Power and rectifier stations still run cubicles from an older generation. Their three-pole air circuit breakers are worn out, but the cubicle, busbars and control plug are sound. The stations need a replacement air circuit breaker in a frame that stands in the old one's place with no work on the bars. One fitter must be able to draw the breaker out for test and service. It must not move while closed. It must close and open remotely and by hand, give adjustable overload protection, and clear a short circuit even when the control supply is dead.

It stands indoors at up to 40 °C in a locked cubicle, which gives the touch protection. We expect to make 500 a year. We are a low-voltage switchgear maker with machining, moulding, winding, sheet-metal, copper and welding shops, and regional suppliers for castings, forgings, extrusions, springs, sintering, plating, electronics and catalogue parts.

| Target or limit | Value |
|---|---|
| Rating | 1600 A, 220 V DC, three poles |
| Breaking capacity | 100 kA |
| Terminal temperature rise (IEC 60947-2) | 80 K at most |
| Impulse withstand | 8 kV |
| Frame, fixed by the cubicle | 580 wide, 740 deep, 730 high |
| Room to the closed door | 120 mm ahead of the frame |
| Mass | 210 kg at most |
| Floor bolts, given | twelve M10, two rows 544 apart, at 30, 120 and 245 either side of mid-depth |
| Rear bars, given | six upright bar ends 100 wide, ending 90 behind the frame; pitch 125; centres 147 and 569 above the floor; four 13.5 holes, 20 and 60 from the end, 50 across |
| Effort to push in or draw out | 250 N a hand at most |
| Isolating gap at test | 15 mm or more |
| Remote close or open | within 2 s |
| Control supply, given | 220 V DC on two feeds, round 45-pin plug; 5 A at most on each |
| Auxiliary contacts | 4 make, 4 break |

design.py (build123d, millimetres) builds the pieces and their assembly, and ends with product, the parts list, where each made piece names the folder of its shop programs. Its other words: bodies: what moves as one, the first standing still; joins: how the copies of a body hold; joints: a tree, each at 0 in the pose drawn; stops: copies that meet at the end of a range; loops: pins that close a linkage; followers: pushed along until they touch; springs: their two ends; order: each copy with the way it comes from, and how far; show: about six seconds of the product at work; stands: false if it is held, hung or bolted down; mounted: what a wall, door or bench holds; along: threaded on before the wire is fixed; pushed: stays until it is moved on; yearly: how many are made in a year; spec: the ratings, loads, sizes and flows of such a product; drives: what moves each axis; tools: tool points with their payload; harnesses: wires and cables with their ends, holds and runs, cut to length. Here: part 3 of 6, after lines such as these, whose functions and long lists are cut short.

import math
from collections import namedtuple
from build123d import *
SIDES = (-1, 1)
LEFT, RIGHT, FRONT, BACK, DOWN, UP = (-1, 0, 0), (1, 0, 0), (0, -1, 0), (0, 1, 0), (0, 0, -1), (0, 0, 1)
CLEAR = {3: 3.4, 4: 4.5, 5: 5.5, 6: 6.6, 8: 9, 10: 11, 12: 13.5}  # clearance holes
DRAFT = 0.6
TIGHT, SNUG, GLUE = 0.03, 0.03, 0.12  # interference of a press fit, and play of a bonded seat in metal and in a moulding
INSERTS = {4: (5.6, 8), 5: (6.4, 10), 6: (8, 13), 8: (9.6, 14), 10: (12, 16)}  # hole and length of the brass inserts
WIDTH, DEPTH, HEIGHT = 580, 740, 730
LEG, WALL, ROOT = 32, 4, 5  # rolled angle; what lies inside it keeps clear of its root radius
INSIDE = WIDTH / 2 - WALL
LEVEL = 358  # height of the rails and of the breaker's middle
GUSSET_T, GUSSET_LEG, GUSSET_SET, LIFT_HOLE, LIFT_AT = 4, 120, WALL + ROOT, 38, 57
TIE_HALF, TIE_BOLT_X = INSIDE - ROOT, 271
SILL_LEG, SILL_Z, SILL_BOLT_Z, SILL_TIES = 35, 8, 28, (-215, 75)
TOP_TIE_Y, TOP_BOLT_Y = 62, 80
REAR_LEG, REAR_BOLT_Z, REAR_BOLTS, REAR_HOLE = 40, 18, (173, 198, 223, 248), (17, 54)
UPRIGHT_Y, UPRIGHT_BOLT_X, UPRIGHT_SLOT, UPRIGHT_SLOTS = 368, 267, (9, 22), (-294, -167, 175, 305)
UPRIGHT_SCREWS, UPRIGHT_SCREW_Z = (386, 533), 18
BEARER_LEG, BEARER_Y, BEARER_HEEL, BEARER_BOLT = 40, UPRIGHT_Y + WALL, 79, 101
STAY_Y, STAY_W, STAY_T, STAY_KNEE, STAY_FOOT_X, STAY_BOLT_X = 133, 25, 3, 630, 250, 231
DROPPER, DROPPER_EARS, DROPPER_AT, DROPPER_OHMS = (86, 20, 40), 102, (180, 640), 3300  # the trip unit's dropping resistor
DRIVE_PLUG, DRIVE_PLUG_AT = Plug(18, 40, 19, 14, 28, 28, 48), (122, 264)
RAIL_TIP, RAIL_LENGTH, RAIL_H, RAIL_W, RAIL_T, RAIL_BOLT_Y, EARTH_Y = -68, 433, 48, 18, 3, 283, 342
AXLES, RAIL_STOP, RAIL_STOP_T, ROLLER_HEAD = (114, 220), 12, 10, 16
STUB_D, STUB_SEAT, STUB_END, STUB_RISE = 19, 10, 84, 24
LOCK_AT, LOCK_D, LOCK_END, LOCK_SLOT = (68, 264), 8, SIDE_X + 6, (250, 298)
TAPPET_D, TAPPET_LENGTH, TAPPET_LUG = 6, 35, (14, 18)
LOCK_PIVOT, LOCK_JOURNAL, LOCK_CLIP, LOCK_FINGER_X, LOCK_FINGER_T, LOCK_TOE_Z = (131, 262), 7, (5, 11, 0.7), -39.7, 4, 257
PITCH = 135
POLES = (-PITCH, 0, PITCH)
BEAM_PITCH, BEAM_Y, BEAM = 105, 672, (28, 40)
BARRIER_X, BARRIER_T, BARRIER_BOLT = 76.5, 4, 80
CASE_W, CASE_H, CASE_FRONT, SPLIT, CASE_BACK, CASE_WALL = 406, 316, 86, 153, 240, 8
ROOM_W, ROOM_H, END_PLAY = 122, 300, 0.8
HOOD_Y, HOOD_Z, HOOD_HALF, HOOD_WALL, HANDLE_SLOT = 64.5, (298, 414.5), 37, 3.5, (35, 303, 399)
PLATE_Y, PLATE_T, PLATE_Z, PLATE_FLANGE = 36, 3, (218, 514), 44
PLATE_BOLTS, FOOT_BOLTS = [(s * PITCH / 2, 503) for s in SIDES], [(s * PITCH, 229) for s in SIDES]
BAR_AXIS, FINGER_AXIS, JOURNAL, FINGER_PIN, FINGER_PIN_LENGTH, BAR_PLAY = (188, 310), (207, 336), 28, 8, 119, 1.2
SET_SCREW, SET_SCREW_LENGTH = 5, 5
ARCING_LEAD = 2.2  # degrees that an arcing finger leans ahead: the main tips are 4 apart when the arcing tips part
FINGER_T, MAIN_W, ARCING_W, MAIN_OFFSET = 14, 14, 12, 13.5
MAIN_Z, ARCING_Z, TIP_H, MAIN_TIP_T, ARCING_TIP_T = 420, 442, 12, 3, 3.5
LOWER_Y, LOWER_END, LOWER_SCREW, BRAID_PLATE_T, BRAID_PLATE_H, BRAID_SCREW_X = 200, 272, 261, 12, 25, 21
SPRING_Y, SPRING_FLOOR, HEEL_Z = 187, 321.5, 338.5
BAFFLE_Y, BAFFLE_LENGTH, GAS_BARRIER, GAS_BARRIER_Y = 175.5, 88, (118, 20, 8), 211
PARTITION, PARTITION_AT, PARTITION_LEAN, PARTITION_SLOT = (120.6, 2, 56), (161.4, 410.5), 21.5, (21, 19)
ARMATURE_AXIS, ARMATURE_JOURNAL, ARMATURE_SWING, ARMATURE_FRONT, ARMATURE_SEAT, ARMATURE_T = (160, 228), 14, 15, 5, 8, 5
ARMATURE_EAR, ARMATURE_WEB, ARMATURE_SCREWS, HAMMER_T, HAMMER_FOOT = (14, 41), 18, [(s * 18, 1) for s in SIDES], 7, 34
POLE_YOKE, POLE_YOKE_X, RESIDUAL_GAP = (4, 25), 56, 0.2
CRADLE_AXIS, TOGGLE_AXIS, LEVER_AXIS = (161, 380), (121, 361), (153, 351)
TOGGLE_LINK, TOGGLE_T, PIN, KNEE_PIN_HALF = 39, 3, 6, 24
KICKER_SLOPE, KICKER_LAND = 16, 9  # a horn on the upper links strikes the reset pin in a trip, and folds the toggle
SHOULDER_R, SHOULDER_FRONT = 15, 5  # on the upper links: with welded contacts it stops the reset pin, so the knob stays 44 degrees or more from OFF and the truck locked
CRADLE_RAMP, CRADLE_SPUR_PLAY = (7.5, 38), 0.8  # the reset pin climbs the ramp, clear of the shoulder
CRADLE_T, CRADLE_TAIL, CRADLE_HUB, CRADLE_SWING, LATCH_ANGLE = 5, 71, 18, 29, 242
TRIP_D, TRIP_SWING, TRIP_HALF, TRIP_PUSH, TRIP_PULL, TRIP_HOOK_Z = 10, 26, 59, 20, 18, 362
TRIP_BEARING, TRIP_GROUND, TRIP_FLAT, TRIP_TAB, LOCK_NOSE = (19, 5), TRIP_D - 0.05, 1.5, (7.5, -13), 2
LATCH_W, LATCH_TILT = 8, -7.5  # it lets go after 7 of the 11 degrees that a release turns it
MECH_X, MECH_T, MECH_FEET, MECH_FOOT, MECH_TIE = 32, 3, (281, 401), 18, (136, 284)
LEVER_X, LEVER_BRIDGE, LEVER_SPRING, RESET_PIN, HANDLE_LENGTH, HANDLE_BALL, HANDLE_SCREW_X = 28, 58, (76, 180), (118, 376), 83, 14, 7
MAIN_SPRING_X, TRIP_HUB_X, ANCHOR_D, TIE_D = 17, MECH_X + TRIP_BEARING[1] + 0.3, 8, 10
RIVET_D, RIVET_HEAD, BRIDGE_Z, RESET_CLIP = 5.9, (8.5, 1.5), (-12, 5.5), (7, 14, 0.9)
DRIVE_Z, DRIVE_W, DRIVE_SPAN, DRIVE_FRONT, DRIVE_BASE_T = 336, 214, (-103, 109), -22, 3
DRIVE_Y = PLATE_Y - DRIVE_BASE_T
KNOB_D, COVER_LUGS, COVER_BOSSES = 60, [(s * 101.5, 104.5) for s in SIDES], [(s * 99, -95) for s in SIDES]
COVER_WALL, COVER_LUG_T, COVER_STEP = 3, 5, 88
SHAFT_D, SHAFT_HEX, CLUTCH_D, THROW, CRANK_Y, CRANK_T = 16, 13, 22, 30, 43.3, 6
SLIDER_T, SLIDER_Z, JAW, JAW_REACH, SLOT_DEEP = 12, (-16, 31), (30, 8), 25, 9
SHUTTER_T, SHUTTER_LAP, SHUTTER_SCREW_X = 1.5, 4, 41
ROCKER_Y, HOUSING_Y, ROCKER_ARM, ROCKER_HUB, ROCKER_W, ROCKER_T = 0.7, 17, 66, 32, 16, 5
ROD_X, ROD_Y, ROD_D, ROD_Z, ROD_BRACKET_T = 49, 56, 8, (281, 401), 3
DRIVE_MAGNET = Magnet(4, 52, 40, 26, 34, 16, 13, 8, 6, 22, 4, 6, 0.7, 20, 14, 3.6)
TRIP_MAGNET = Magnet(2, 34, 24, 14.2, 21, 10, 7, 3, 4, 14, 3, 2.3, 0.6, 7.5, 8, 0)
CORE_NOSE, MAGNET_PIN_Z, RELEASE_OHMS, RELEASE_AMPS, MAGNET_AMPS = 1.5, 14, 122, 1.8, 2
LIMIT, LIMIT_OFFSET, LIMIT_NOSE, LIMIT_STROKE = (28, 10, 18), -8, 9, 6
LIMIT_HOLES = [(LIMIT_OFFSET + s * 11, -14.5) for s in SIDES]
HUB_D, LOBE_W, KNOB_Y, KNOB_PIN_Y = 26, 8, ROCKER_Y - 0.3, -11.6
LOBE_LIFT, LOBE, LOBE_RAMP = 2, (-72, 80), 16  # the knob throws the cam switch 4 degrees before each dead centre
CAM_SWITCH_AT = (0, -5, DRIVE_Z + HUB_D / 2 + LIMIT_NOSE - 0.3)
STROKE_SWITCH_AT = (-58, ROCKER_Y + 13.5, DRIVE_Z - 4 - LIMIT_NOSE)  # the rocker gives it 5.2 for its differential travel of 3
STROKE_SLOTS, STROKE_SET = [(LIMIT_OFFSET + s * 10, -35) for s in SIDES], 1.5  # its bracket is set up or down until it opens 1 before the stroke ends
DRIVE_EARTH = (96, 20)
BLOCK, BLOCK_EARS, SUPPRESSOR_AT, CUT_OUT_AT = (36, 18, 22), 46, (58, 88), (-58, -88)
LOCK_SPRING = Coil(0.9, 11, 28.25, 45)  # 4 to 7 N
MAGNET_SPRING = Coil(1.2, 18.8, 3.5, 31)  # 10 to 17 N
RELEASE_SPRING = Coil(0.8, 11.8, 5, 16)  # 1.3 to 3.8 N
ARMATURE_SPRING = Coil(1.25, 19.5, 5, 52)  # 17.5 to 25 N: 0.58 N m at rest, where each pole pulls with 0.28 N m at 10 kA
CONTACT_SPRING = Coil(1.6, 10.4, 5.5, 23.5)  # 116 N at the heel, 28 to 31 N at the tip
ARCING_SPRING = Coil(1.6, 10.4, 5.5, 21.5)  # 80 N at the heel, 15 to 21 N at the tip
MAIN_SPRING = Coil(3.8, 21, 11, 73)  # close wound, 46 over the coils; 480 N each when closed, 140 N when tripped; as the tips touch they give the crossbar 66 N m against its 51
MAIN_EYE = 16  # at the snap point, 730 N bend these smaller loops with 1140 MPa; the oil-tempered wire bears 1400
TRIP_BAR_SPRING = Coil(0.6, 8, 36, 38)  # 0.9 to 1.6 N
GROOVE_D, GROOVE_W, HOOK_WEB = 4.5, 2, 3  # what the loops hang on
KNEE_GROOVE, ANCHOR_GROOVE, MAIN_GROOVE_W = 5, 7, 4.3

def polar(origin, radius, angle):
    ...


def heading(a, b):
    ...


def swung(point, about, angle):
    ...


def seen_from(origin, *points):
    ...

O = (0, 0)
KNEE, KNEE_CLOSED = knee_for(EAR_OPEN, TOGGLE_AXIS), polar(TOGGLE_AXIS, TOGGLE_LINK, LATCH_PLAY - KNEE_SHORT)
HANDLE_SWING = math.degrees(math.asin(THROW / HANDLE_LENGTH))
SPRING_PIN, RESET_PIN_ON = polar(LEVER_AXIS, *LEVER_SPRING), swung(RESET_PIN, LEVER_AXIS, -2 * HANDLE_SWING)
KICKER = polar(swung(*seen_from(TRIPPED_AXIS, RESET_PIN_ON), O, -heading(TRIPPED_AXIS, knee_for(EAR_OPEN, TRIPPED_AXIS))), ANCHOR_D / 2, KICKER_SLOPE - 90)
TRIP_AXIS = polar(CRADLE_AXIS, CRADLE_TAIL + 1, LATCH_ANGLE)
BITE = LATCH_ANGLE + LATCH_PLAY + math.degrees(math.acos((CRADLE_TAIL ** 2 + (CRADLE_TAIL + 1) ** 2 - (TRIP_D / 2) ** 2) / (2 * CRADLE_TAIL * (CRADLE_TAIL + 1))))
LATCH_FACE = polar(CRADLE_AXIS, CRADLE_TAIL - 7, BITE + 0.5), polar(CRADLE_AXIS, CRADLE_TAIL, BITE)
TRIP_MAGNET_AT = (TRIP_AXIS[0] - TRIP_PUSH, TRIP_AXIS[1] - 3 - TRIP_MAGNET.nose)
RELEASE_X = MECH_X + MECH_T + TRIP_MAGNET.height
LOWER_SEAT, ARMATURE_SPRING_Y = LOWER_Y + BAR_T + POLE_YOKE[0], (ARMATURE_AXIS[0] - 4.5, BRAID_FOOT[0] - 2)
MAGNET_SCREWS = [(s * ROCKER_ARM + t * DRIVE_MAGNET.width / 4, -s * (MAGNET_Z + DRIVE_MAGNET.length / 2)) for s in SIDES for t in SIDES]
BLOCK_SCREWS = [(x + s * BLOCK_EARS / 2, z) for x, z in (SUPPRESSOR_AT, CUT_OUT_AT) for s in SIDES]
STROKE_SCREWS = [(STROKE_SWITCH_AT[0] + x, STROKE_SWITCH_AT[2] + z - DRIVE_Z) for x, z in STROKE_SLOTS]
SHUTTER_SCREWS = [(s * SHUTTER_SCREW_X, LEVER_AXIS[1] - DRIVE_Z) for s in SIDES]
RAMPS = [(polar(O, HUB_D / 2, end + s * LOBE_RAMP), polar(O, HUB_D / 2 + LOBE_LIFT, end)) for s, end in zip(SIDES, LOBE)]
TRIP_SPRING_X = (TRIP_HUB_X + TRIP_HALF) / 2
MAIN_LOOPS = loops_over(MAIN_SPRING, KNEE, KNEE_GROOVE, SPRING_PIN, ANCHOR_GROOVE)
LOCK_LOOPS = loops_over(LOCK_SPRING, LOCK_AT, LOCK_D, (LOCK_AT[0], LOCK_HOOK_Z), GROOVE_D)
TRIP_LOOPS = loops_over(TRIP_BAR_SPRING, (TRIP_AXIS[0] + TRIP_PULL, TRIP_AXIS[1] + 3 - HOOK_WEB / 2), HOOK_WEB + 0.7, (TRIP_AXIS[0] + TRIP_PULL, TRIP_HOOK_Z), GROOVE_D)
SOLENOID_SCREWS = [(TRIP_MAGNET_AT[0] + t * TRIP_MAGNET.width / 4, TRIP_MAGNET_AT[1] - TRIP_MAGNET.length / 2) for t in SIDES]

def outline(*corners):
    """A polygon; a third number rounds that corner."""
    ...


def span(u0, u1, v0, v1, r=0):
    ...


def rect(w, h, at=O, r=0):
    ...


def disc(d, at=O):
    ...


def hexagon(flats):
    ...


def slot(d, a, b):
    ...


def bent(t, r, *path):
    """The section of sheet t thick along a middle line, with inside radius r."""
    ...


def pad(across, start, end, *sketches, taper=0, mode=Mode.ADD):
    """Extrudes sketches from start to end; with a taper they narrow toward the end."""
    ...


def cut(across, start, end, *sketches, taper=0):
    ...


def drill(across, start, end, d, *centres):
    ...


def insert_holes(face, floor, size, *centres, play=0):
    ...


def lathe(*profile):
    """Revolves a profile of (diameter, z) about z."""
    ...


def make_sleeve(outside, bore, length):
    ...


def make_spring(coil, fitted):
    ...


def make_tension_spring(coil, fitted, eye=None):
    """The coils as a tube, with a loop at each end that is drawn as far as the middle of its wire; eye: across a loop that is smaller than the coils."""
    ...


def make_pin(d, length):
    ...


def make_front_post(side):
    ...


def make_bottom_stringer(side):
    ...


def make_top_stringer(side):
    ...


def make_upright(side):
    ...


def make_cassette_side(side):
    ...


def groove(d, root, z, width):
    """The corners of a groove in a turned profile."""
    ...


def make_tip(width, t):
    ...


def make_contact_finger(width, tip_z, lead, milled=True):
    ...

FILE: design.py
def make_gas_barrier():
    with BuildPart() as barrier:  # shuts the case behind the chutes, so that no arc gas reaches the clusters
        Box(*GAS_BARRIER)
    return barrier.part


def make_partition():
    (w, t, length), (gap, deep) = PARTITION, PARTITION_SLOT
    with BuildPart() as sheet:  # walls the middle pole's contacts off from the mechanism; the links pass through its slot
        pad("y", 0, t, span(-w / 2, w / 2, -length, 0, 1))
        cut("y", 0, t, rect(gap, 2 * deep, (0, -length), 3))
    return sheet.part


# ---------------------------------------------------------------- instantaneous release

def make_pole_yoke():
    (t, w), x, tip = POLE_YOKE, POLE_YOKE_X, ARMATURE_AXIS[0] + ARMATURE_SEAT + ARMATURE_T + RESIDUAL_GAP - LOWER_SEAT
    with BuildPart() as yoke:  # round the lower conductor, which is its one turn
        pad("z", -w / 2, w / 2, bent(t, t, (-x, tip), (-x, -t / 2), (x, -t / 2), (x, tip)))
        drill("y", -t, 0, CLEAR[10], O)
    return yoke.part


def make_armature():
    (ear, top), x, bottom = ARMATURE_EAR, POLE_YOKE_X + POLE_YOKE[0] / 2, -ARMATURE_JOURNAL / 2
    half = [(x, bottom, 8), (x, top, 1), (x - ear, top, 1), (x - ear, bottom + ARMATURE_WEB, 6)]
    with BuildPart() as armature:
        pad("y", 0, ARMATURE_T, outline(*half, *[(-p[0], *p[1:]) for p in half[::-1]]))
        drill("y", 0, ARMATURE_T, 4, *ARMATURE_SCREWS)
    return armature.part


def make_armature_bar():
    m, r, half = TRIP_MAGNET, ARMATURE_JOURNAL / 2, ROOM_W / 2 - BAR_PLAY
    at_rest = lambda *points: [swung(p, O, -ARMATURE_SWING) for p in seen_from(ARMATURE_AXIS, *points)]
    (reach, crest), = seen_from(ARMATURE_AXIS, (TRIP_MAGNET_AT[0] + 2, TRIP_MAGNET_AT[1] - m.length - m.spring - 2 + m.stroke))
    sole = LEVEL - ROOM_H / 2 + (HAMMER_FOOT - r) * math.tan(math.radians(DRAFT))
    foot, seat = at_rest((ARMATURE_AXIS[0] - HAMMER_FOOT, sole), (ARMATURE_SPRING_Y[0], LOWER_SCREW))
    outer = PITCH + ARMATURE_SCREWS[1][0] + 8
    webs = [span(-half, half, -r, r), *[span(s * (PITCH - half + BAR_PLAY), s * outer, -r, r) for s in SIDES], span(-10.5, 10.5, 0, seat[1] + 10.5, 4),
            span(RELEASE_X - HAMMER_T / 2, RELEASE_X + HAMMER_T / 2, foot[1] + foot[0] * math.tan(math.radians(DRAFT)), crest - reach * math.tan(math.radians(DRAFT)) - 0.1)]
    with BuildPart() as bar:  # as pulled in: its hammer has lifted the overcurrent release's plunger; at rest the hammer's foot stands on the cover
        pad("y", 0, ARMATURE_SEAT, *webs, taper=DRAFT)
        pad("y", 0, -ARMATURE_FRONT, *webs[:-1], taper=DRAFT)
        pad("y", 0, reach, webs[-1], taper=DRAFT)
        cut("x", 0, PITCH, outline(foot, (reach, crest - 14), (reach, 2 * foot[1]), (foot[0], 2 * foot[1])))
        cut("x", -11, 11, outline(*[polar(seat, k, 90 - ARMATURE_SWING) for k in (-11, 12)], (2 * ARMATURE_SEAT, seat[1] + 12), (2 * ARMATURE_SEAT, seat[1] - 20)))
        pad("y", 0, ARMATURE_SEAT, disc(13, (0, seat[1] - 0.5)), taper=DRAFT)  # inside the spring
        for s in SIDES:
            pad("x", s * (half - 3), s * (PITCH - half + 3), disc(ARMATURE_JOURNAL - 0.3))
        cut("y", ARMATURE_SEAT, -ARMATURE_FRONT, *[disc(CLEAR[4] + 0.1, (x + u, z)) for x in POLES for u, z in ARMATURE_SCREWS], taper=DRAFT)
    return bar.part


# ---------------------------------------------------------------- toggle mechanism

def make_mechanism_side(side):
    t, edge = MECH_T, SPLIT - 2 * MECH_T
    local = lambda *points: seen_from(LEVER_AXIS, *points)
    seat, bottom, top = SPLIT - LEVER_AXIS[0], MECH_FEET[0] - MECH_FOOT / 2, MECH_FEET[1] + MECH_FOOT / 2
    with BuildPart() as plate:
        pad("x", 0, t, outline(*local((96, bottom, 4), (edge, bottom), (edge, 330, 4), (160, 344, 4), (172, 377, 6), (167.5, 389, 5), (edge, 389, 2),
                                       (edge, top), (132, top, 6), (96, 330, 10))))
        for z in MECH_FEET:
            pad("z", z - MECH_FOOT / 2 - LEVER_AXIS[1], z + MECH_FOOT / 2 - LEVER_AXIS[1], bent(t, t, (t / 2, seat - 3 * t), (t / 2, seat - t / 2), (PITCH / 2 + 5 - MECH_X, seat - t / 2)))
            drill("y", seat - t, seat, CLEAR[5], (PITCH / 2 - MECH_X, z - LEVER_AXIS[1]))
        if side < 0:  # a lobe for the interlock's pivot
            y, z = LOCK_PIVOT
            pad("x", 0, t, outline(*local((y - 16, bottom), (y - 6, z - 8, 6), (y + 6, z - 8, 6), (y + 10, bottom))))
            drill("x", 0, t, PIN, *local(LOCK_PIVOT))
        drill("x", 0, t, PIN, O, *local(CRADLE_AXIS, MECH_TIE))
        drill("x", 0, t, PIN - TIGHT, *local((TRIP_AXIS[0] + TRIP_PULL, TRIP_HOOK_Z)))
        drill("x", 0, t, TRIP_BEARING[0] + SNUG, *local(TRIP_AXIS))
        drill("x", 0, t, CLEAR[3], *local(*SOLENOID_SCREWS))
        if side < 0:
            mirror(about=Plane.YZ, mode=Mode.REPLACE)
    return plate.part


def make_cradle(stock=0):
    closed = heading(TOGGLE_AXIS, KNEE_CLOSED)
    stop = polar(KNEE_CLOSED, PIN / 2, closed + 90)  # the knee pin comes to rest here
    latch = [polar(p, stock, heading(*LATCH_FACE) - 90) for p in LATCH_FACE]
    toggle, = seen_from(CRADLE_AXIS, TOGGLE_AXIS)
    crest, ramp, r = polar(RESET_PIN, *CRADLE_RAMP), CRADLE_RAMP[1], ANCHOR_D / 2
    slope = heading(crest, swung(RESET_PIN_ON, CRADLE_AXIS, CRADLE_SWING))
    ridge = polar(crest, r / math.cos(math.radians(ramp - slope) / 2), (ramp + slope) / 2 - 90)
    back = [polar(ridge, 34, slope), (*ridge, 5), (*polar(polar(RESET_PIN, r, ramp - 90), -10, ramp), 6)]  # lands on the reset pin when tripped, and is pushed home by it
    y, z = TRIP_AXIS[0] - TRIP_D / 2 - CRADLE_SPUR_PLAY, TRIP_AXIS[1]
    spur = [(112, 357, 10), (118, 340, 30), (y - 6.5, z - 2, 3), (y, z - 2, 1), (y, z + 8, 5)]  # meets the trip bar, so that the cradle can't be pushed past home
    with BuildPart() as cradle:
        rim = seen_from(CRADLE_AXIS, *spur, *latch, polar(CRADLE_AXIS, CRADLE_TAIL, BITE + 9), (143, 336, 6), (*polar(stop, -6, closed), 1.5),
                        (*polar(stop, 8, closed), 3), polar(CRADLE_AXIS, CRADLE_HUB / 2 - 1, 0), *back)
        pad("x", -CRADLE_T / 2, CRADLE_T / 2, outline(*rim), disc(CRADLE_HUB))
        cut("x", -CRADLE_T, CRADLE_T, disc(TIE_D + 0.1), disc(PIN + 0.1, toggle))
    return cradle.part


def make_upper_link():
    knee = (TOGGLE_LINK, 0)
    with BuildPart() as link:
        pad("x", -TOGGLE_T / 2, TOGGLE_T / 2, slot(13, O, knee), outline((TOGGLE_LINK - 7, 0), (*polar(KICKER, KICKER_LAND + 2, KICKER_SLOPE), 2), (*polar(KICKER, -1.5, KICKER_SLOPE), 3), (-4, 0)))
        pad("x", -TOGGLE_T / 2, TOGGLE_T / 2, (disc(2 * SHOULDER_R) & span(-SHOULDER_FRONT, TOGGLE_LINK, 0, TOGGLE_LINK)).face())
        cut("x", -TOGGLE_T, TOGGLE_T, disc(PIN - TIGHT), disc(PIN - TIGHT, knee))
    return link.part


def make_lower_link():
    knee = (TOGGLE_LINK, 0)
    with BuildPart() as link:  # insulates the mechanism from the fingers, between which it ends
        pad("x", -TOGGLE_T / 2, TOGGLE_T / 2, slot(13, O, knee))
        cut("x", -TOGGLE_T, TOGGLE_T, disc(PIN - TIGHT), disc(PIN + 0.1, knee))
    return link.part


def make_grooved_pin(d, root, half_length, at=MAIN_SPRING_X - MAIN_GROOVE_W / 2, width=MAIN_GROOVE_W):
    half = [*groove(d, root, at, width), (d, half_length - 0.5), (d - 1, half_length), (0, half_length)]
    with BuildPart() as pin:
        lathe(*[(across, -z) for across, z in half[::-1]], *half)
    return pin.part


def make_trip_spring_pin():
    hook = TRIP_SPRING_X - MECH_X
    with BuildPart() as pin:
        lathe((0, 0), (PIN - 0.6, 0), (PIN, 0.3), (PIN, MECH_T), (ANCHOR_D, MECH_T), *groove(ANCHOR_D, GROOVE_D, hook - GROOVE_W / 2, GROOVE_W),
              (ANCHOR_D, hook + 3.5), (ANCHOR_D - 1, hook + 4), (0, hook + 4))
    return pin.part


def rivet_end(seat, upset):
    """A spigot through a mechanism side: riveted over, or as turned."""
    (d, h), face = RIVET_HEAD, seat + MECH_T
    tail = face + round(h * (d / RIVET_D) ** 2 - 0.1, 1)
    return [(RIVET_D, seat), *([(RIVET_D, face), (d, face), (d, face + h, 1), (0, face + h)] if upset else [(RIVET_D, tail - 0.3), (RIVET_D - 0.6, tail), (0, tail)])]


def make_tie_pin(upset=True):
    half = [(TIE_D, MECH_X), *rivet_end(MECH_X, upset)]
    with BuildPart() as pin:
        lathe(*[(p[0], -p[1], *p[2:]) for p in half[::-1]], *half)
    return pin.part


def make_lever_pivot(upset=True):
    tip, collar = LEVER_X - MECH_X - 0.3, LEVER_X + MECH_T - MECH_X + 0.3
    with BuildPart() as pivot:
        lathe((0, tip), (PIN - 0.7, tip), (PIN - 0.1, tip + 0.3), (PIN - 0.1, collar), (11, collar), (11, 0), *rivet_end(0, upset))
    return pivot.part


def make_cradle_spacer():
    return make_sleeve(TIE_D + 2, TIE_D + 0.1, MECH_X - CRADLE_T / 2 - 0.2)


def make_handle_lever():
    t, x, bridge = MECH_T, LEVER_X + MECH_T / 2, -LEVER_BRIDGE
    spring, reset = seen_from(LEVER_AXIS, *[swung(p, LEVER_AXIS, -HANDLE_SWING) for p in (SPRING_PIN, RESET_PIN)])
    with BuildPart() as lever:
        pad("z", *BRIDGE_Z, bent(t, t, (-x, bridge + 8), (-x, bridge - t / 2), (x, bridge - t / 2), (x, bridge + 8)))
        for s in SIDES:
            pad("x", s * LEVER_X, s * (LEVER_X + t), outline((bridge + t, BRIDGE_Z[0]), (7, -7, 6), (7, 1.5, 6), (reset[0] + 2, reset[1] + 9, 8),
                                                             (spring[0] - 7.5, spring[1] + 6.5, 7), (spring[0] - 7.5, spring[1] - 5.5, 7), (bridge + t, BRIDGE_Z[1] + t)))
        cut("x", -MECH_X, MECH_X, disc(PIN), disc(ANCHOR_D - TIGHT, spring), disc(ANCHOR_D - TIGHT, reset))
        drill("y", bridge - t, bridge, CLEAR[4], *[(s * HANDLE_SCREW_X, 0) for s in SIDES])
    return lever.part


def make_breaker_handle():
    reach = LEVER_BRIDGE + MECH_T - HANDLE_LENGTH
    with BuildPart() as handle:
        for s in SIDES:
            pad("x", 0, s * 13, outline((0, -7), (0, 7), (reach + 8, 4.5, 6), (reach, 4.5), (reach, -4.5), (reach + 8, -4.5, 6)), disc(HANDLE_BALL, (reach, 0)), taper=DRAFT)
        insert_holes(0, -10, 4, *[(s * HANDLE_SCREW_X, 0) for s in SIDES])
    return handle.part


def trip_flat(play):
    return span(-TRIP_D, TRIP_D, TRIP_D / 2 - TRIP_FLAT + play, TRIP_D).rotate(Axis.Z, LATCH_TILT)


def trip_hub_bore():
    return (disc(TRIP_D + GLUE) - trip_flat(GLUE / 2)).face()


def make_trip_bar(d=TRIP_GROUND):
    with BuildPart() as bar:
        pad("x", -TRIP_HALF, TRIP_HALF, disc(d))
        chamfer(bar.edges().filter_by(GeomType.CIRCLE), 0.6)
        cut("x", -LATCH_W / 2, LATCH_W / 2, span(-TRIP_D, TRIP_D, 0, TRIP_D).rotate(Axis.Z, LATCH_TILT))  # half shaft: the latch
        cut("x", -TRIP_HALF, -TRIP_HUB_X, trip_flat(0))
    return bar.part


def make_trip_lever():
    with BuildPart() as lever:  # a paddle over each release, bridged behind the mechanism
        for s in SIDES:
            pad("x", s * TRIP_HUB_X, s * TRIP_HALF, span(-TRIP_PUSH - 5, 22, -3, 3, 1), disc(15))
            pad("x", s * TRIP_HUB_X, s * (TRIP_HUB_X + 8), span(20, 33, -3, 3))
        for x, away in ((TRIP_HUB_X, 1), (TRIP_HALF, -1)):  # draft on the hubs' ends
            cut("y", -8, 8, *[outline((s * x, t * 3), (s * x, t * 8), (s * (x + away * 0.1), t * 8)) for s in SIDES for t in SIDES])
        pad("x", -TRIP_HUB_X, TRIP_HUB_X, span(25, 33, -3, 3))
        pad("z", -3, TRIP_TAB[1] - 1.5, span(-TRIP_HUB_X - 7, -TRIP_HUB_X - 0.2, TRIP_TAB[0] - 4.5, TRIP_TAB[0]), taper=DRAFT)  # for the interlock finger
        cut("x", -TRIP_HALF, 0, trip_hub_bore())
        drill("x", 0, TRIP_HALF, TRIP_D + GLUE, O)
        for x in (-TRIP_SPRING_X, TRIP_SPRING_X):  # a web for each spring's loop
            cut("z", -3, 3 - HOOK_WEB, span(x - 1.5, x + 1.5, TRIP_PULL - 5.4, 23), taper=1)
            cut("z", 3 - HOOK_WEB, 3, *[span(x - 1.2, x + 1.2, *ys) for ys in ((TRIP_PULL - 5, TRIP_PULL - HOOK_WEB / 2), (TRIP_PULL + HOOK_WEB / 2, 23))])
    return lever.part


# ---------------------------------------------------------------- magnets of the operator and of the releases
# The plunger pushes along +z; the yoke's back lies toward +y.

def make_yoke(m):
    back, tip = m.height - m.t / 2, -m.coil / 2
    with BuildPart() as yoke:
        pad("x", -m.width / 2, m.width / 2, bent(m.t, m.t, (tip, -m.t / 2), (back, -m.t / 2), (back, m.t / 2 - m.length), (tip, m.t / 2 - m.length)))
        drill("z", -m.length, m.t - m.length, m.bore, O)
        drill("z", -m.t, 0, m.neck, O)
        drill("y", m.height - m.t, m.height, m.screw, *[(s * m.width / 4, -m.length / 2) for s in SIDES])
    return yoke.part


def make_core(m):
    d, neck, bore, face = m.bore - 0.1, m.neck + TIGHT, m.pin + 0.1, -round(m.length / 3)
    with BuildPart() as core:  # its shoulder lies inside the yoke, and takes the plunger's blows
        lathe((bore, face), (d - 0.8, face), (d, face + 0.4), (d, -m.t), (neck, -m.t), (neck, CORE_NOSE - 1), (neck - 0.6, CORE_NOSE), (bore, CORE_NOSE))
    return core.part


def make_bobbin(m):
    top, bottom, waist = -m.t - 0.1, m.t + 0.1 - m.length, m.bore + 0.1
    mouth = waist + (top - bottom) * math.tan(math.radians(DRAFT))
    with BuildPart() as bobbin:
        lathe((mouth, bottom), (m.coil, bottom), (m.coil, bottom + 1), (m.bore + 2.5, bottom + 1.2, 0.4), (m.bore + 2.5, top - 1.2, 0.4), (m.coil, top - 1), (m.coil, top), (mouth, top), (waist, -m.length / 2))
    return bobbin.part


def make_coil(m):
    top, bottom = -m.t - 1.3, m.t + 1.3 - m.length
    with BuildPart() as coil:
        lathe((m.bore + 2.5, bottom, 0.4), (m.coil - 1, bottom), (m.coil - 1, top), (m.bore + 2.5, top, 0.4))
    return coil.part


def make_plunger(m):
    d, face, head = m.bore - 0.2, -round(m.length / 3) - m.stroke, -m.length - m.spring
    with BuildPart() as plunger:
        lathe((0, head - 2), (m.bore + 3.6, head - 2), (m.bore + 3.6, head), (d, head), (d, face - 0.5), (d - 1, face), (0, face))
        drill("z", face, face - m.socket - 1, m.pin - TIGHT, O)
    return plunger.part


def make_push_rod(m):
    foot = -round(m.length / 3) - m.stroke - m.socket
    with BuildPart() as rod:  # not magnetic, so that the flux crosses the gap
        lathe((0, foot), (m.pin - 0.6, foot), (m.pin, foot + 0.8), *groove(m.pin, m.groove, CORE_NOSE + m.cushion, m.clip_t + 0.05), (m.pin, m.nose, 1.2), (0, m.nose))
        if m.nose > MAGNET_PIN_Z:
            drill("y", -m.pin, m.pin, 4 - TIGHT, (0, MAGNET_PIN_Z))
    return rod.part


# ---------------------------------------------------------------- operator

def make_operator_base():
    x, (bottom, top), foot = DRIVE_W / 2, DRIVE_SPAN, FOOT_BOLTS[0][1] - DRIVE_Z
    plug, = seen_from((0, DRIVE_Z), DRIVE_PLUG_AT)
    toe = [(x + 2, bottom), (x + 2, foot - 14, 3), (PITCH + 10, foot - 14, 9), (PITCH + 10, foot + 10, 6)]
    with BuildPart() as base:
        pad("y", 0, DRIVE_BASE_T, outline(*toe, (plug[0] + 11, foot + 14), (plug[0] + 11, plug[1] + 30, 3), (x, plug[1] + 30), (x, top, 3), (-x, top, 3), (-x, foot + 10), *[(-p[0], *p[1:]) for p in toe[::-1]]))
        drill("y", 0, DRIVE_BASE_T, CLEAR[8], *seen_from((0, DRIVE_Z), *FOOT_BOLTS))
        drill("y", 0, DRIVE_BASE_T, 32, O)
        drill("y", 0, DRIVE_BASE_T, CLEAR[4], *MAGNET_SCREWS, *COVER_BOSSES, *COVER_LUGS)
        drill("y", 0, DRIVE_BASE_T, 4, DRIVE_EARTH)
        drill("y", 0, DRIVE_BASE_T, 3, *[(plug[0], plug[1] + s * DRIVE_PLUG.ears / 2) for s in SIDES], *BLOCK_SCREWS, *STROKE_SCREWS)
    return base.part


def cover_notch():
    with BuildPart() as notch:  # for the socket's wires
        pad("y", 0, -16, rect(14, 21, (DRIVE_W / 2, DRIVE_PLUG_AT[1] - DRIVE_Z)), taper=3)
    return notch.part

def make_operator_cover():
    front, wall = DRIVE_FRONT - DRIVE_Y, COVER_WALL

    def rim(inset):
        x, bottom, top = DRIVE_W / 2 - inset, DRIVE_SPAN[0] + inset, DRIVE_SPAN[1] - inset
        half = [(x, bottom, 5 - inset), (x, top - 10, 4.5 - inset), (x - 12, top - 10, 1.5 + inset), (x - 12, top, 4.5 - inset)]
        return outline(*half, *[(-p[0], *p[1:]) for p in half[::-1]])

    with BuildPart() as cover:
        pad("y", 0, front, rim(0), taper=1)
        chamfer(cover.faces().sort_by(Axis.Y)[0].edges(), 1)
        cut("x", -DRIVE_W, DRIVE_W, outline((front, COVER_STEP), (front + 0.8, COVER_STEP + 0.8), (front + 0.8, DRIVE_SPAN[1]), (front, DRIVE_SPAN[1])))
        cut("y", 0, front + wall, rim(wall), taper=1)
        pad("y", 0, -COVER_LUG_T, *[rect(13, 11, (x - math.copysign(1, x), z - 1), 2) for x, z in COVER_LUGS], taper=1)
        pad("y", front + wall, 0, *[disc(11.6, at) for at in COVER_BOSSES], taper=DRAFT)
        cut("y", front, front + 1.5, disc(KNOB_D + 10), taper=60)
        drill("y", front, front + wall, KNOB_D + 1.5, O)
        add(cover_notch(), mode=Mode.SUBTRACT)
        drill("y", -COVER_LUG_T, 0, CLEAR[4], *COVER_LUGS)
        insert_holes(0, -12, 4, *COVER_BOSSES, play=0.15)
    return cover.part


def make_knob():
    face, (fall, rise) = KNOB_Y - DRIVE_FRONT, RAMPS
    cam = Face(Wire([Edge.make_line(*fall), Edge.make_three_point_arc(fall[1], (HUB_D / 2 + LOBE_LIFT, 0), rise[1]),
                     Edge.make_line(*rise[::-1]), Edge.make_three_point_arc(rise[0], (-HUB_D / 2, 0), fall[0])]))
    with BuildPart() as knob:
        lathe((0, face - 4), (KNOB_D, face - 4), (KNOB_D - 0.2, face, 1), (30, face), (27, face + 3), (0, face + 3))
        pad("z", face - 4, LOBE_W, disc(HUB_D + 6), taper=1)
        pad("z", LOBE_W, 0, cam, taper=DRAFT)  # throws the cam switch at each half turn
        pad("z", face + 3, face + 12, hexagon(19), taper=DRAFT)  # for a spanner
        drill("z", 0, face - 4, SHAFT_D + 0.03, O)
        cut("z", face + 12, face + 6, disc(8), taper=1)
        cut("z", face - 0.8, face, outline((-2.5, -17), (2.5, -17), (0, -25)))  # points down when off
        drill("y", -HUB_D, HUB_D, 4 - TIGHT, (0, KNOB_Y - KNOB_PIN_Y))
    return knob.part


def make_bearing_housing():
    seat, bore = DRIVE_Y - HOUSING_Y, CLUTCH_D - TIGHT
    with BuildPart() as housing:
        lathe((bore, 0.5), (bore + 1, 0), (35, 0), (36, 0.5), (36, seat), (31.9, seat), (31.9, 25.5), (30.9, 26), (bore, 26))
    return housing.part


def make_crank_shaft():
    length = CRANK_Y + CRANK_T - DRIVE_FRONT - 4.5
    with BuildPart() as shaft:
        pad("z", 0, CRANK_T, hexagon(SHAFT_HEX).rotate(Axis.Z, 30))
        lathe((0, CRANK_T), (SHAFT_D, CRANK_T), (SHAFT_D, length - 1), (SHAFT_D - 1, length), (0, length))
        drill("y", -SHAFT_D, SHAFT_D, 4 - TIGHT, (0, CRANK_Y + CRANK_T - KNOB_PIN_Y))
    return shaft.part


def make_crank():
    with BuildPart() as crank:
        pad("z", 0, CRANK_T, slot(26, O, (THROW - 3, 0)))
        cut("z", 0, CRANK_T, hexagon(SHAFT_HEX - 2 * TIGHT), disc(10 - TIGHT, (THROW, 0)))
    return crank.part


def make_rocker():
    with BuildPart() as rocker:
        pad("y", ROCKER_W - ROCKER_T, ROCKER_W, slot(13, (-ROCKER_ARM - 2, 0), (ROCKER_ARM + 2, 0)), disc(ROCKER_HUB))
        fillet(rocker.edges().filter_by(Axis.Y).filter_by_position(Axis.X, -ROCKER_HUB / 2, ROCKER_HUB / 2), 7)
        pad("y", 0, ROCKER_W - ROCKER_T, disc(ROCKER_HUB))
        cut("y", 0, ROCKER_W, disc(CLUTCH_D - TIGHT), *[slot(4.1, (s * (ROCKER_ARM - 1), 0), (s * (ROCKER_ARM + 1.5), 0)) for s in SIDES])
    return rocker.part


def make_limit_switch():
    w, t, h = LIMIT
    with BuildPart() as switch:
        pad("y", -t / 2, t / 2, rect(w, h, (LIMIT_OFFSET, -h / 2), 1.5))
        drill("y", -t, t, 3.1, *LIMIT_HOLES)
        drill("z", -9, 0, 4.1, O)
    return switch.part


def make_potted_block():
    w, deep, h = BLOCK
    with BuildPart() as block:
        pad("y", -deep, 0, rect(w, h, r=2))
        pad("y", -3, 0, rect(BLOCK_EARS + 9, 10, r=3))
        drill("y", -3, 0, CLEAR[3], *[(s * BLOCK_EARS / 2, 0) for s in SIDES])
    return block.part


def make_switch_bracket(switch_at, slots=()):
    t = 2
    seat, foot = (LIMIT[1] + t) / 2, DRIVE_Y - switch_at[1] - t / 2
    with BuildPart() as bracket:
        pad("x", LIMIT_OFFSET - 16, LIMIT_OFFSET + 16, bent(t, t, (seat, -6), (seat, -24), (foot, -24), (foot, -42 if slots else -36)))
        drill("y", seat - t, seat + t, 3, *LIMIT_HOLES)
        for x, z in slots:
            cut("y", foot - t, foot + t, slot(CLEAR[3], (x, z - STROKE_SET), (x, z + STROKE_SET)))
    return bracket.part


def make_rod_bracket():
    t, reach = ROD_BRACKET_T, ROD_Y - PLATE_Y
    with BuildPart() as bracket:
        pad("x", -ROD_X - 10, ROD_X + 10, bent(t, t, (t / 2, -15), (t / 2, t / 2), (reach + 5.5, t / 2)))
        drill("z", 0, t, CLEAR[4], *[(s * ROD_X, reach) for s in SIDES])
    return bracket.part


def make_guide_rod():
    length = ROD_Z[1] - ROD_Z[0] - 2 * ROD_BRACKET_T
    with BuildPart() as rod:
        lathe((0, 0), (ROD_D - 1, 0), (ROD_D, 0.5), (ROD_D, length - 0.5), (ROD_D - 1, length), (0, length))
        drill("z", 0, 13, 4, O)
        drill("z", length - 13, length, 4, O)
    return rod.part


def make_slider():
    ball, half = LEVER_AXIS[1] - DRIVE_Z, SLIDER_T / 2
    (tappet, floor), = seen_from((ROD_Y, DRIVE_Z - THROW), (LOCK_AT[0], LOCK_AT[1] + LOCK_D / 2 + TAPPET_LENGTH))
    with BuildPart() as slider:
        pad("y", -half, half, span(-ROD_X - 9, ROD_X + 9, *SLIDER_Z, 2))
        pad("y", half, JAW_REACH, *[rect(*JAW, (0, ball + s * ((HANDLE_BALL + JAW[1]) / 2 + 0.1)), 1) for s in SIDES])  # jaws round the breaker's handle
        pad("y", half, tappet + TAPPET_LUG[0] / 2, *[rect(*TAPPET_LUG, (s * ROD_X, SLIDER_Z[0] + TAPPET_LUG[1] / 2), 1) for s in SIDES])  # for the tappets that hold the interlock rod down at OFF
        drill("z", SLIDER_Z[0], floor, TAPPET_D - TIGHT, *[(s * ROD_X, tappet) for s in SIDES])
        cut("y", -half, SLOT_DEEP - half, slot(10.1, (-THROW - 1, 0), (THROW + 1, 0)))
        drill("z", *SLIDER_Z, ROD_D + 0.1, (-ROD_X, 0))
        drill("z", *SLIDER_Z, ROD_D + 0.5, (ROD_X, 0))  # only keeps it from turning
        drill("y", -half, half, 3, *SHUTTER_SCREWS)
    return slider.part


def make_handle_shutter():
    (width, bottom, top), ball = HANDLE_SLOT, SHUTTER_SCREWS[0][1]
    with BuildPart() as shutter:  # rides on the slider, and covers the handle's slot over the whole stroke
        pad("y", 0, SHUTTER_T, span(-width / 2 - SHUTTER_LAP, width / 2 + SHUTTER_LAP, bottom - SHUTTER_LAP - DRIVE_Z - THROW, top + SHUTTER_LAP - DRIVE_Z + THROW, 3), slot(14, *SHUTTER_SCREWS))
        cut("y", 0, SHUTTER_T, rect(JAW[0] + 0.6, HANDLE_BALL + 2 * JAW[1] + 0.8, (0, ball), 1))
        drill("y", 0, SHUTTER_T, CLEAR[3], *SHUTTER_SCREWS)
    return shutter.part


# ---------------------------------------------------------------- standard parts

FLATS = {4: 7, 5: 8, 6: 10, 8: 13, 10: 16, 12: 18}
NUT_H = {4: 3.2, 6: 5.2, 8: 6.8, 10: 8.4, 12: 10.8}
WASHERS = {3: (7, 3.2, 0.5), 6: (12, 6.4, 1.6), 8: (16, 8.4, 1.6), 10: (20, 10.5, 2), 12: (29, 13, 3)}
CONICAL_M8 = (18, 8.4, 2)
HEADS = {"ISO4017": {6: (10, 4), 8: (13, 5.3), 10: (16, 6.4), 12: (18, 7.5)}, "ISO4762": {6: (10, 6), 8: (13, 8), 10: (16, 10)},
         "ISO10642": {6: (13.44, 3.72)}, "ISO7045": {3: (5.6, 2.4), 4: (8, 3.1), 5: (9.5, 3.7), 6: (12, 4.6)}, "TAPPING": {2.9: (5.5, 2.4)}}


def hexagon_head(flats, height):
    pad("z", 0, height, hexagon(flats))
    revolve(Plane.XZ * outline((flats / 2, height), (flats, height), (flats, height - 0.3 * flats)), Axis.Z, mode=Mode.SUBTRACT)


def make_screw(standard, d, length):
    across, high = HEADS[standard][d]
    with BuildPart() as screw:
        lathe((0, 0), (d, 0), (d, 0.5 - length), (d - 1, -length), (0, -length))
        if standard == "ISO4017":
            hexagon_head(across, high)
        elif standard == "ISO10642":
            lathe((0, 0), (across, 0), (d, -high), (0, -high))
            cut("z", -0.7 * high, 0, hexagon(round(0.65 * d)))
        else:
            lathe((0, 0), (across, 0), (across, high, 0.5 if standard == "ISO4762" else 0.75 * high), (0, high))
            recess = [rect(0.9 * d, 0.22 * d), rect(0.22 * d, 0.9 * d)] if standard == "ISO7045" else [hexagon(round(0.8 * d))]
            cut("z", 0.4 * high, high, *recess)
    return screw.part


def make_set_screw():
    with BuildPart() as screw:
        lathe((0, 0), (SET_SCREW, 0), (SET_SCREW, 0.5 - SET_SCREW_LENGTH), (SET_SCREW - 1, -SET_SCREW_LENGTH), (0, -SET_SCREW_LENGTH))
        cut("z", -2, 0, hexagon(SET_SCREW / 2))
    return screw.part


def make_nut(d):
    with BuildPart() as nut:
        hexagon_head(FLATS[d], NUT_H[d])
        drill("z", 0, NUT_H[d], d, O)
    return nut.part


def make_weld_stud():
    with BuildPart() as stud:  # ISO 13918 PT
        lathe((0, 0), (5.5, 0), (5.5, 0.8), (4, 0.8), (4, 10), (0, 10))
    return stud.part


def make_dropping_resistor():
    w, deep, h = DROPPER
    with BuildPart() as resistor:
        pad("y", 0, deep, rect(w, h, r=2))
        pad("y", 0, 2, rect(DROPPER_EARS + 13, h / 2, r=3))
        drill("y", 0, 2, 5.6, *[(s * DROPPER_EARS / 2, 0) for s in SIDES])
    return resistor.part


def make_insert(d):
    hole, length = INSERTS[d]
    with BuildPart() as insert:  # drawn at the root of its knurl
        lathe((d, 0), (hole + 0.06, 0), (hole + 0.06 - 2 * (length - 1) * math.tan(math.radians(DRAFT)), 1 - length), (hole - 0.6, -length), (d, -length))
    return insert.part


def make_shoulder_screw():
    with BuildPart() as screw:  # ISO 7379
        lathe((0, -13), (6.5, -13), (8, -12.2), (8, -2.8), (6.25, -2.8), (6.25, 0), (10, 0), (10, 10), (ROLLER_HEAD, 10), (ROLLER_HEAD, 16.4), (ROLLER_HEAD - 1.2, 17), (0, 17))
        cut("z", 12.8, 17, hexagon(5))
    return screw.part


def make_outer_ring():
    d, w = TRIP_BEARING
    with BuildPart() as ring:  # with its shields
        lathe((13, 0.3), (16, 0.3), (16, 0), (d, 0), (d, w), (16, w), (16, w - 0.3), (13, w - 0.3))
    return ring.part


def make_push_on_washer():
    with BuildPart() as washer:  # its teeth bite into the rod
        lathe((LOCK_D - 0.06, 1.3), (LOCK_D - 0.06, 1), (11.5, 0), (16, 0), (16, 0.3), (11.5, 0.3))
    return washer.part


def make_e_clip(root, outside, t):
    with BuildPart() as clip:
        pad("z", 0, t, disc(outside))
        cut("z", 0, t, disc(root), span(0, outside, -0.42 * root, 0.42 * root))
    return clip.part


# ---------------------------------------------------------------- made pieces that are a hand or a size of those above

def make_left_front_post():
    return make_front_post(-1)


def make_right_front_post():
    return make_front_post(1)


def make_left_bottom_stringer():
    return make_bottom_stringer(-1)


def make_right_bottom_stringer():
    return make_bottom_stringer(1)


def make_left_top_stringer():
    return make_top_stringer(-1)


def make_right_top_stringer():
    return make_top_stringer(1)


def make_left_upright():
    return make_upright(-1)


def make_right_upright():
    return make_upright(1)


def make_left_cassette_side():
    return make_cassette_side(-1)


def make_right_cassette_side():
    return make_cassette_side(1)


def make_racking_stub():
    return make_pin(STUB_D, STUB_END - STUB_SEAT)


def make_barrier_spacer():
    return make_sleeve(24, CLEAR[10], BEAM_PITCH - BEAM[0] / 2 - BARRIER_X - BARRIER_T)


def make_plate_spacer():
    return make_sleeve(16, CLEAR[8], CASE_FRONT - PLATE_Y - PLATE_T)


def make_interlock_spring():
    return make_tension_spring(LOCK_SPRING, math.dist(*LOCK_LOOPS))


def make_main_finger(milled=True):
    return make_contact_finger(MAIN_W, MAIN_Z, 0, milled)


def make_arcing_finger(milled=True):
    return make_contact_finger(ARCING_W, ARCING_Z, ARCING_LEAD, milled)


def make_main_tip():
    return make_tip(MAIN_W, MAIN_TIP_T)


def make_arcing_tip():
    return make_tip(ARCING_W, ARCING_TIP_T)


def make_fixed_main_tip():
    return make_tip(2 * MAIN_OFFSET + MAIN_W + 1, MAIN_TIP_T)


def make_contact_spring():
    return make_spring(CONTACT_SPRING, HEEL_Z - SPRING_FLOOR)


def make_arcing_spring():
    return make_spring(ARCING_SPRING, HEEL_Z - SPRING_FLOOR)


def make_armature_spring():
    return make_spring(ARMATURE_SPRING, ARMATURE_SPRING_Y[1] - ARMATURE_SPRING_Y[0])


def make_left_mechanism_side():
    return make_mechanism_side(-1)


def make_right_mechanism_side():
    return make_mechanism_side(1)


def make_knee_pin():
    return make_grooved_pin(PIN, KNEE_GROOVE, KNEE_PIN_HALF)


def make_spring_pin():
    return make_grooved_pin(ANCHOR_D, ANCHOR_GROOVE, LEVER_X + MECH_T)


def make_reset_pin():
    root, _, t = RESET_CLIP
    return make_grooved_pin(ANCHOR_D, root, LEVER_X + MECH_T + 0.4, LEVER_X - t - 0.3, t + 0.05)  # right through both cheeks, with a clip inside each


def make_main_spring():
    return make_tension_spring(MAIN_SPRING, math.dist(*MAIN_LOOPS), MAIN_EYE)


def make_finger_pin():
    return make_pin(FINGER_PIN, FINGER_PIN_LENGTH)


def make_trip_bar_spring():
    return make_tension_spring(TRIP_BAR_SPRING, math.dist(*TRIP_LOOPS))


def make_release_yoke():
    return make_yoke(TRIP_MAGNET)


def make_release_core():
    return make_core(TRIP_MAGNET)


def make_release_bobbin():
    return make_bobbin(TRIP_MAGNET)


def make_release_coil():
    return make_coil(TRIP_MAGNET)


def make_release_plunger():
    return make_plunger(TRIP_MAGNET)


def make_release_push_rod():
    return make_push_rod(TRIP_MAGNET)


def make_magnet_push_rod():
    return make_push_rod(DRIVE_MAGNET)


def make_magnet_yoke():
    return make_yoke(DRIVE_MAGNET)


def make_magnet_core():
    return make_core(DRIVE_MAGNET)


def make_magnet_bobbin():
    return make_bobbin(DRIVE_MAGNET)


def make_magnet_coil():
    return make_coil(DRIVE_MAGNET)


def make_magnet_plunger():
    return make_plunger(DRIVE_MAGNET)


def make_magnet_buffer():
    return make_sleeve(DRIVE_MAGNET.bore, DRIVE_MAGNET.pin + 0.5, DRIVE_MAGNET.cushion - WASHERS[8][2])  # ends the return stroke


def make_release_spring():
    return make_spring(RELEASE_SPRING, TRIP_MAGNET.spring)


def make_magnet_spring():
    return make_spring(MAGNET_SPRING, DRIVE_MAGNET.spring)


def make_cam_switch_bracket():
    return make_switch_bracket(CAM_SWITCH_AT)


def make_stroke_switch_bracket():
    return make_switch_bracket(STROKE_SWITCH_AT, STROKE_SLOTS)


# ---------------------------------------------------------------- where the copies stand, and the order in which they go on

SCREWS = {"Frame screw": ("ISO10642", 6, 16), "Frame bolt": ("ISO4017", 6, 16), "Bearer bolt": ("ISO4017", 10, 25), "Back bolt": ("ISO4017", 8, 40), "Fork stop": ("ISO4762", 6, 6),
          "Cassette bolt": ("ISO4017", 8, 20), "Cam bolt": ("ISO4017", 6, 12), "Stop bolt": ("ISO4017", 6, 10), "Beam end bolt": ("ISO4017", 6, 20), "Blade bolt": ("ISO4017", 8, 55),
          "Bar bolt": ("ISO4017", 12, 45), "Terminal bolt": ("ISO4017", 10, 60), "Brace bolt": ("ISO4017", 10, 80), "Cleat bolt": ("ISO4017", 6, 110), "Panel screw": ("ISO7045", 6, 16),
          "Conductor screw": ("ISO4762", 8, 35), "Braid plate screw": ("ISO4762", 10, 45), "Braid joint screw": ("ISO4762", 8, 25), "Case screw": ("ISO4762", 6, 80), "Saddle bolt": ("ISO4017", 6, 20),
          "Front plate bolt": ("ISO4017", 8, 70), "Screw M3x5": ("ISO7045", 3, 5), "Screw M3x12": ("ISO7045", 3, 12), "Screw M4x8": ("ISO7045", 4, 8),
          "Screw M4x12": ("ISO7045", 4, 12), "Screw M4x20": ("ISO7045", 4, 20), "Screw M5x10": ("ISO7045", 5, 10), "Screw M5x16": ("ISO7045", 5, 16), "Earth screw": ("ISO7045", 4, 6),
          "Tapping screw": ("TAPPING", 2.9, 9.5)}
PLACES, JOINS, SPRINGS = {}, [], []


def place(piece, *spots):
    """Notes where further copies of a piece stand, and gives their names."""
    known = PLACES.setdefault(piece, [])
    known += spots
    return [f"{piece}-{k + 1}" for k in range(len(known) - len(spots), len(known))]


def facing(at, z, x=None):
    return Location(Plane(origin=at, x_dir=x, z_dir=z))


def either(side, x, y, z):
    """At x, y, z; for side -1 turned over about y."""
    return Pos(x, y, z) * Rot(0, 0 if side > 0 else 180, 0)


def along_x(x, at, side=1):
    return facing((x, *at), (side, 0, 0), BACK)


def against(way):
    return tuple(-v for v in way)


def put(copies, way=None, travel=60, **more):
    return {"put": list(copies), **({"from": list(way), "travel": travel} if way else {}), **more}


def group(name, steps, way=None, travel=60, **more):
    return [{"group": name, "steps": steps}, put(["@" + name], way, travel, **more)]


def join(how, these, those):
    JOINS.extend([a, b, how] for a in these for b in those)


def copies_in(steps):
    return [c for step in steps for c in (copies_in(step["steps"]) if "steps" in step else step["put"]) if c[0] != "@"]


def moves(*legs):
    return [[v * length for v in way] for way, length in legs]


def screws(piece, seats, way, grip=None, washers=0, reach=2, nuts_by=()):
    """Screws whose heads look along way; with grip they have nuts, which may come by further moves. The first washer lies under the head, the second under the nut."""
    _, d, length = SCREWS[piece]
    t = WASHERS[d][2] if washers else 0
    spots = lambda lift, z: [facing(Vector(seat) + Vector(way) * lift, z, BACK if way[0] else RIGHT) for seat in seats]
    steps = [put(place(f"Washer M{d}", *spots(0, way)), way, 10)] if washers else []
    steps.append(put(place(piece, *spots(t, way)), way, length + reach))
    if washers == 2:
        steps.append(put(place(f"Washer M{d}", *spots(-grip, against(way))), path=moves((against(way), length - grip), *nuts_by)))
    if grip:
        steps.append(put(place(f"Nut M{d}", *spots(-grip - t * (washers == 2), against(way))), path=moves((against(way), length - grip), *nuts_by)))
    return steps


def inserts(moulding, d, seats, way, how="press"):
    pressed = place(f"Insert M{d}", *[facing(seat, way, RIGHT) for seat in seats])
    join(how, pressed, moulding)
    return put(pressed, way, 80)


def spring(piece, first, second, a, b):
    along = Vector(b) - Vector(a)
    name = place(piece, facing(a, along, along.cross(Vector(RIGHT))))
    SPRINGS.append({"copy": name[0], "from": [first, list(a)], "to": [second, list(b)]})
    return name


def side_frame(s):
    """A welded frame, into which the upright with its gussets is screwed."""
    hand, x, inward = "Left" if s < 0 else "Right", s * WIDTH / 2, (-s, 0, 0)
    turned = Rot(0, 0, 0 if s < 0 else 180)
    bottom = place(f"{hand} bottom stringer", Pos(x, DEPTH / 2, 0) * turned * Rot(90, 0, 0))
    top = place(f"{hand} top stringer", Pos(x, DEPTH / 2, HEIGHT) * turned * Rot(-90, 0, 0))
    front = place(f"{hand} front post", Pos(x, 0, HEIGHT / 2))
    rear = place("Rear post", Pos(x, DEPTH, HEIGHT / 2) * (Rot(180, 0, 0) if s < 0 else turned))
    upright, braces = place(f"{hand} upright", Pos(s * INSIDE, UPRIGHT_Y, LEVEL)), []
    join("weld", front + rear, bottom + top)
    steps = [put(bottom), put(front, FRONT), put(rear, BACK), put(top, UP)]
    for z, up, stringer in ((0, 1, bottom), (HEIGHT, -1, top)):
        for y, back, post in ((0, 1, front), (DEPTH, -1, rear)):
            gusset = place("Corner gusset", facing((x - s * GUSSET_T / 2, y, z), (back * up, 0, 0), (0, back, 0)))
            join("weld", gusset, stringer + post)
            steps.append(put(gusset, against(inward)))
        braces += place("Upright gusset", facing((s * (INSIDE - GUSSET_T / 2), UPRIGHT_Y + LEG, z), (up, 0, 0), BACK))
    join("weld", braces, upright)
    gussets = place("Rear gusset", *[facing((x, DEPTH - WALL - GUSSET_T / 2, z), (0, s * up, 0), inward) for z, up in ((0, 1), (HEIGHT, -1))])
    stay = place("Rail stay", Pos(s * STAY_BOLT_X, STAY_Y, LEVEL + RAIL_H / 2) * Rot(0, 0, 180 if s < 0 else 0))
    join("weld", gussets, rear)
    join("weld", stay, top)
    return steps + [put(gussets, inward), put(stay, inward), *group(f"{hand.lower()} upright", [put(upright), put(braces, BACK)], inward),
                    *screws("Frame screw", [(x, y, z) for y in UPRIGHT_SCREWS for z in (UPRIGHT_SCREW_Z, HEIGHT - UPRIGHT_SCREW_Z)], against(inward), WALL + GUSSET_T)]


def frame_steps():
    ends = (REAR_BOLT_Z, HEIGHT - REAR_BOLT_Z)
    return [*group("left side frame", side_frame(-1)),
            put(place("Rear tie", Pos(0, DEPTH, 0) * Rot(0, 0, 180), Pos(0, DEPTH, HEIGHT) * Rot(180, 0, 0)), BACK),
            *screws("Frame bolt", [(-x, DEPTH, z) for x in REAR_BOLTS for z in ends], BACK, WALL + GUSSET_T),
            *group("right side frame", side_frame(1), RIGHT, 150),
            *screws("Frame bolt", [(x, DEPTH, z) for x in REAR_BOLTS for z in ends], BACK, WALL + GUSSET_T),
            put(place("Front sill", Pos(0, WALL, SILL_Z)), path=moves((UP, 200), (BACK, 50))),
            *screws("Frame screw", [(s * TIE_BOLT_X, 0, SILL_BOLT_Z) for s in SIDES], FRONT, 2 * WALL, nuts_by=[(BACK, 30), (UP, 150)]),
            put(place("Top tie", either(-1, 0, TOP_TIE_Y, HEIGHT - WALL)), DOWN, 200),
            *screws("Frame screw", [(s * TIE_BOLT_X, TOP_BOLT_Y, HEIGHT) for s in SIDES], UP, 2 * WALL),
            put(place("Cassette bearer", *[either(t, 0, BEARER_Y, LEVEL + t * BEARER_HEEL) for t in SIDES]), BACK),
            *screws("Bearer bolt", [(s * UPRIGHT_BOLT_X, UPRIGHT_Y, LEVEL + t * BEARER_BOLT) for s in SIDES for t in SIDES], FRONT, 2 * WALL, 1, nuts_by=[(BACK, 40)])]
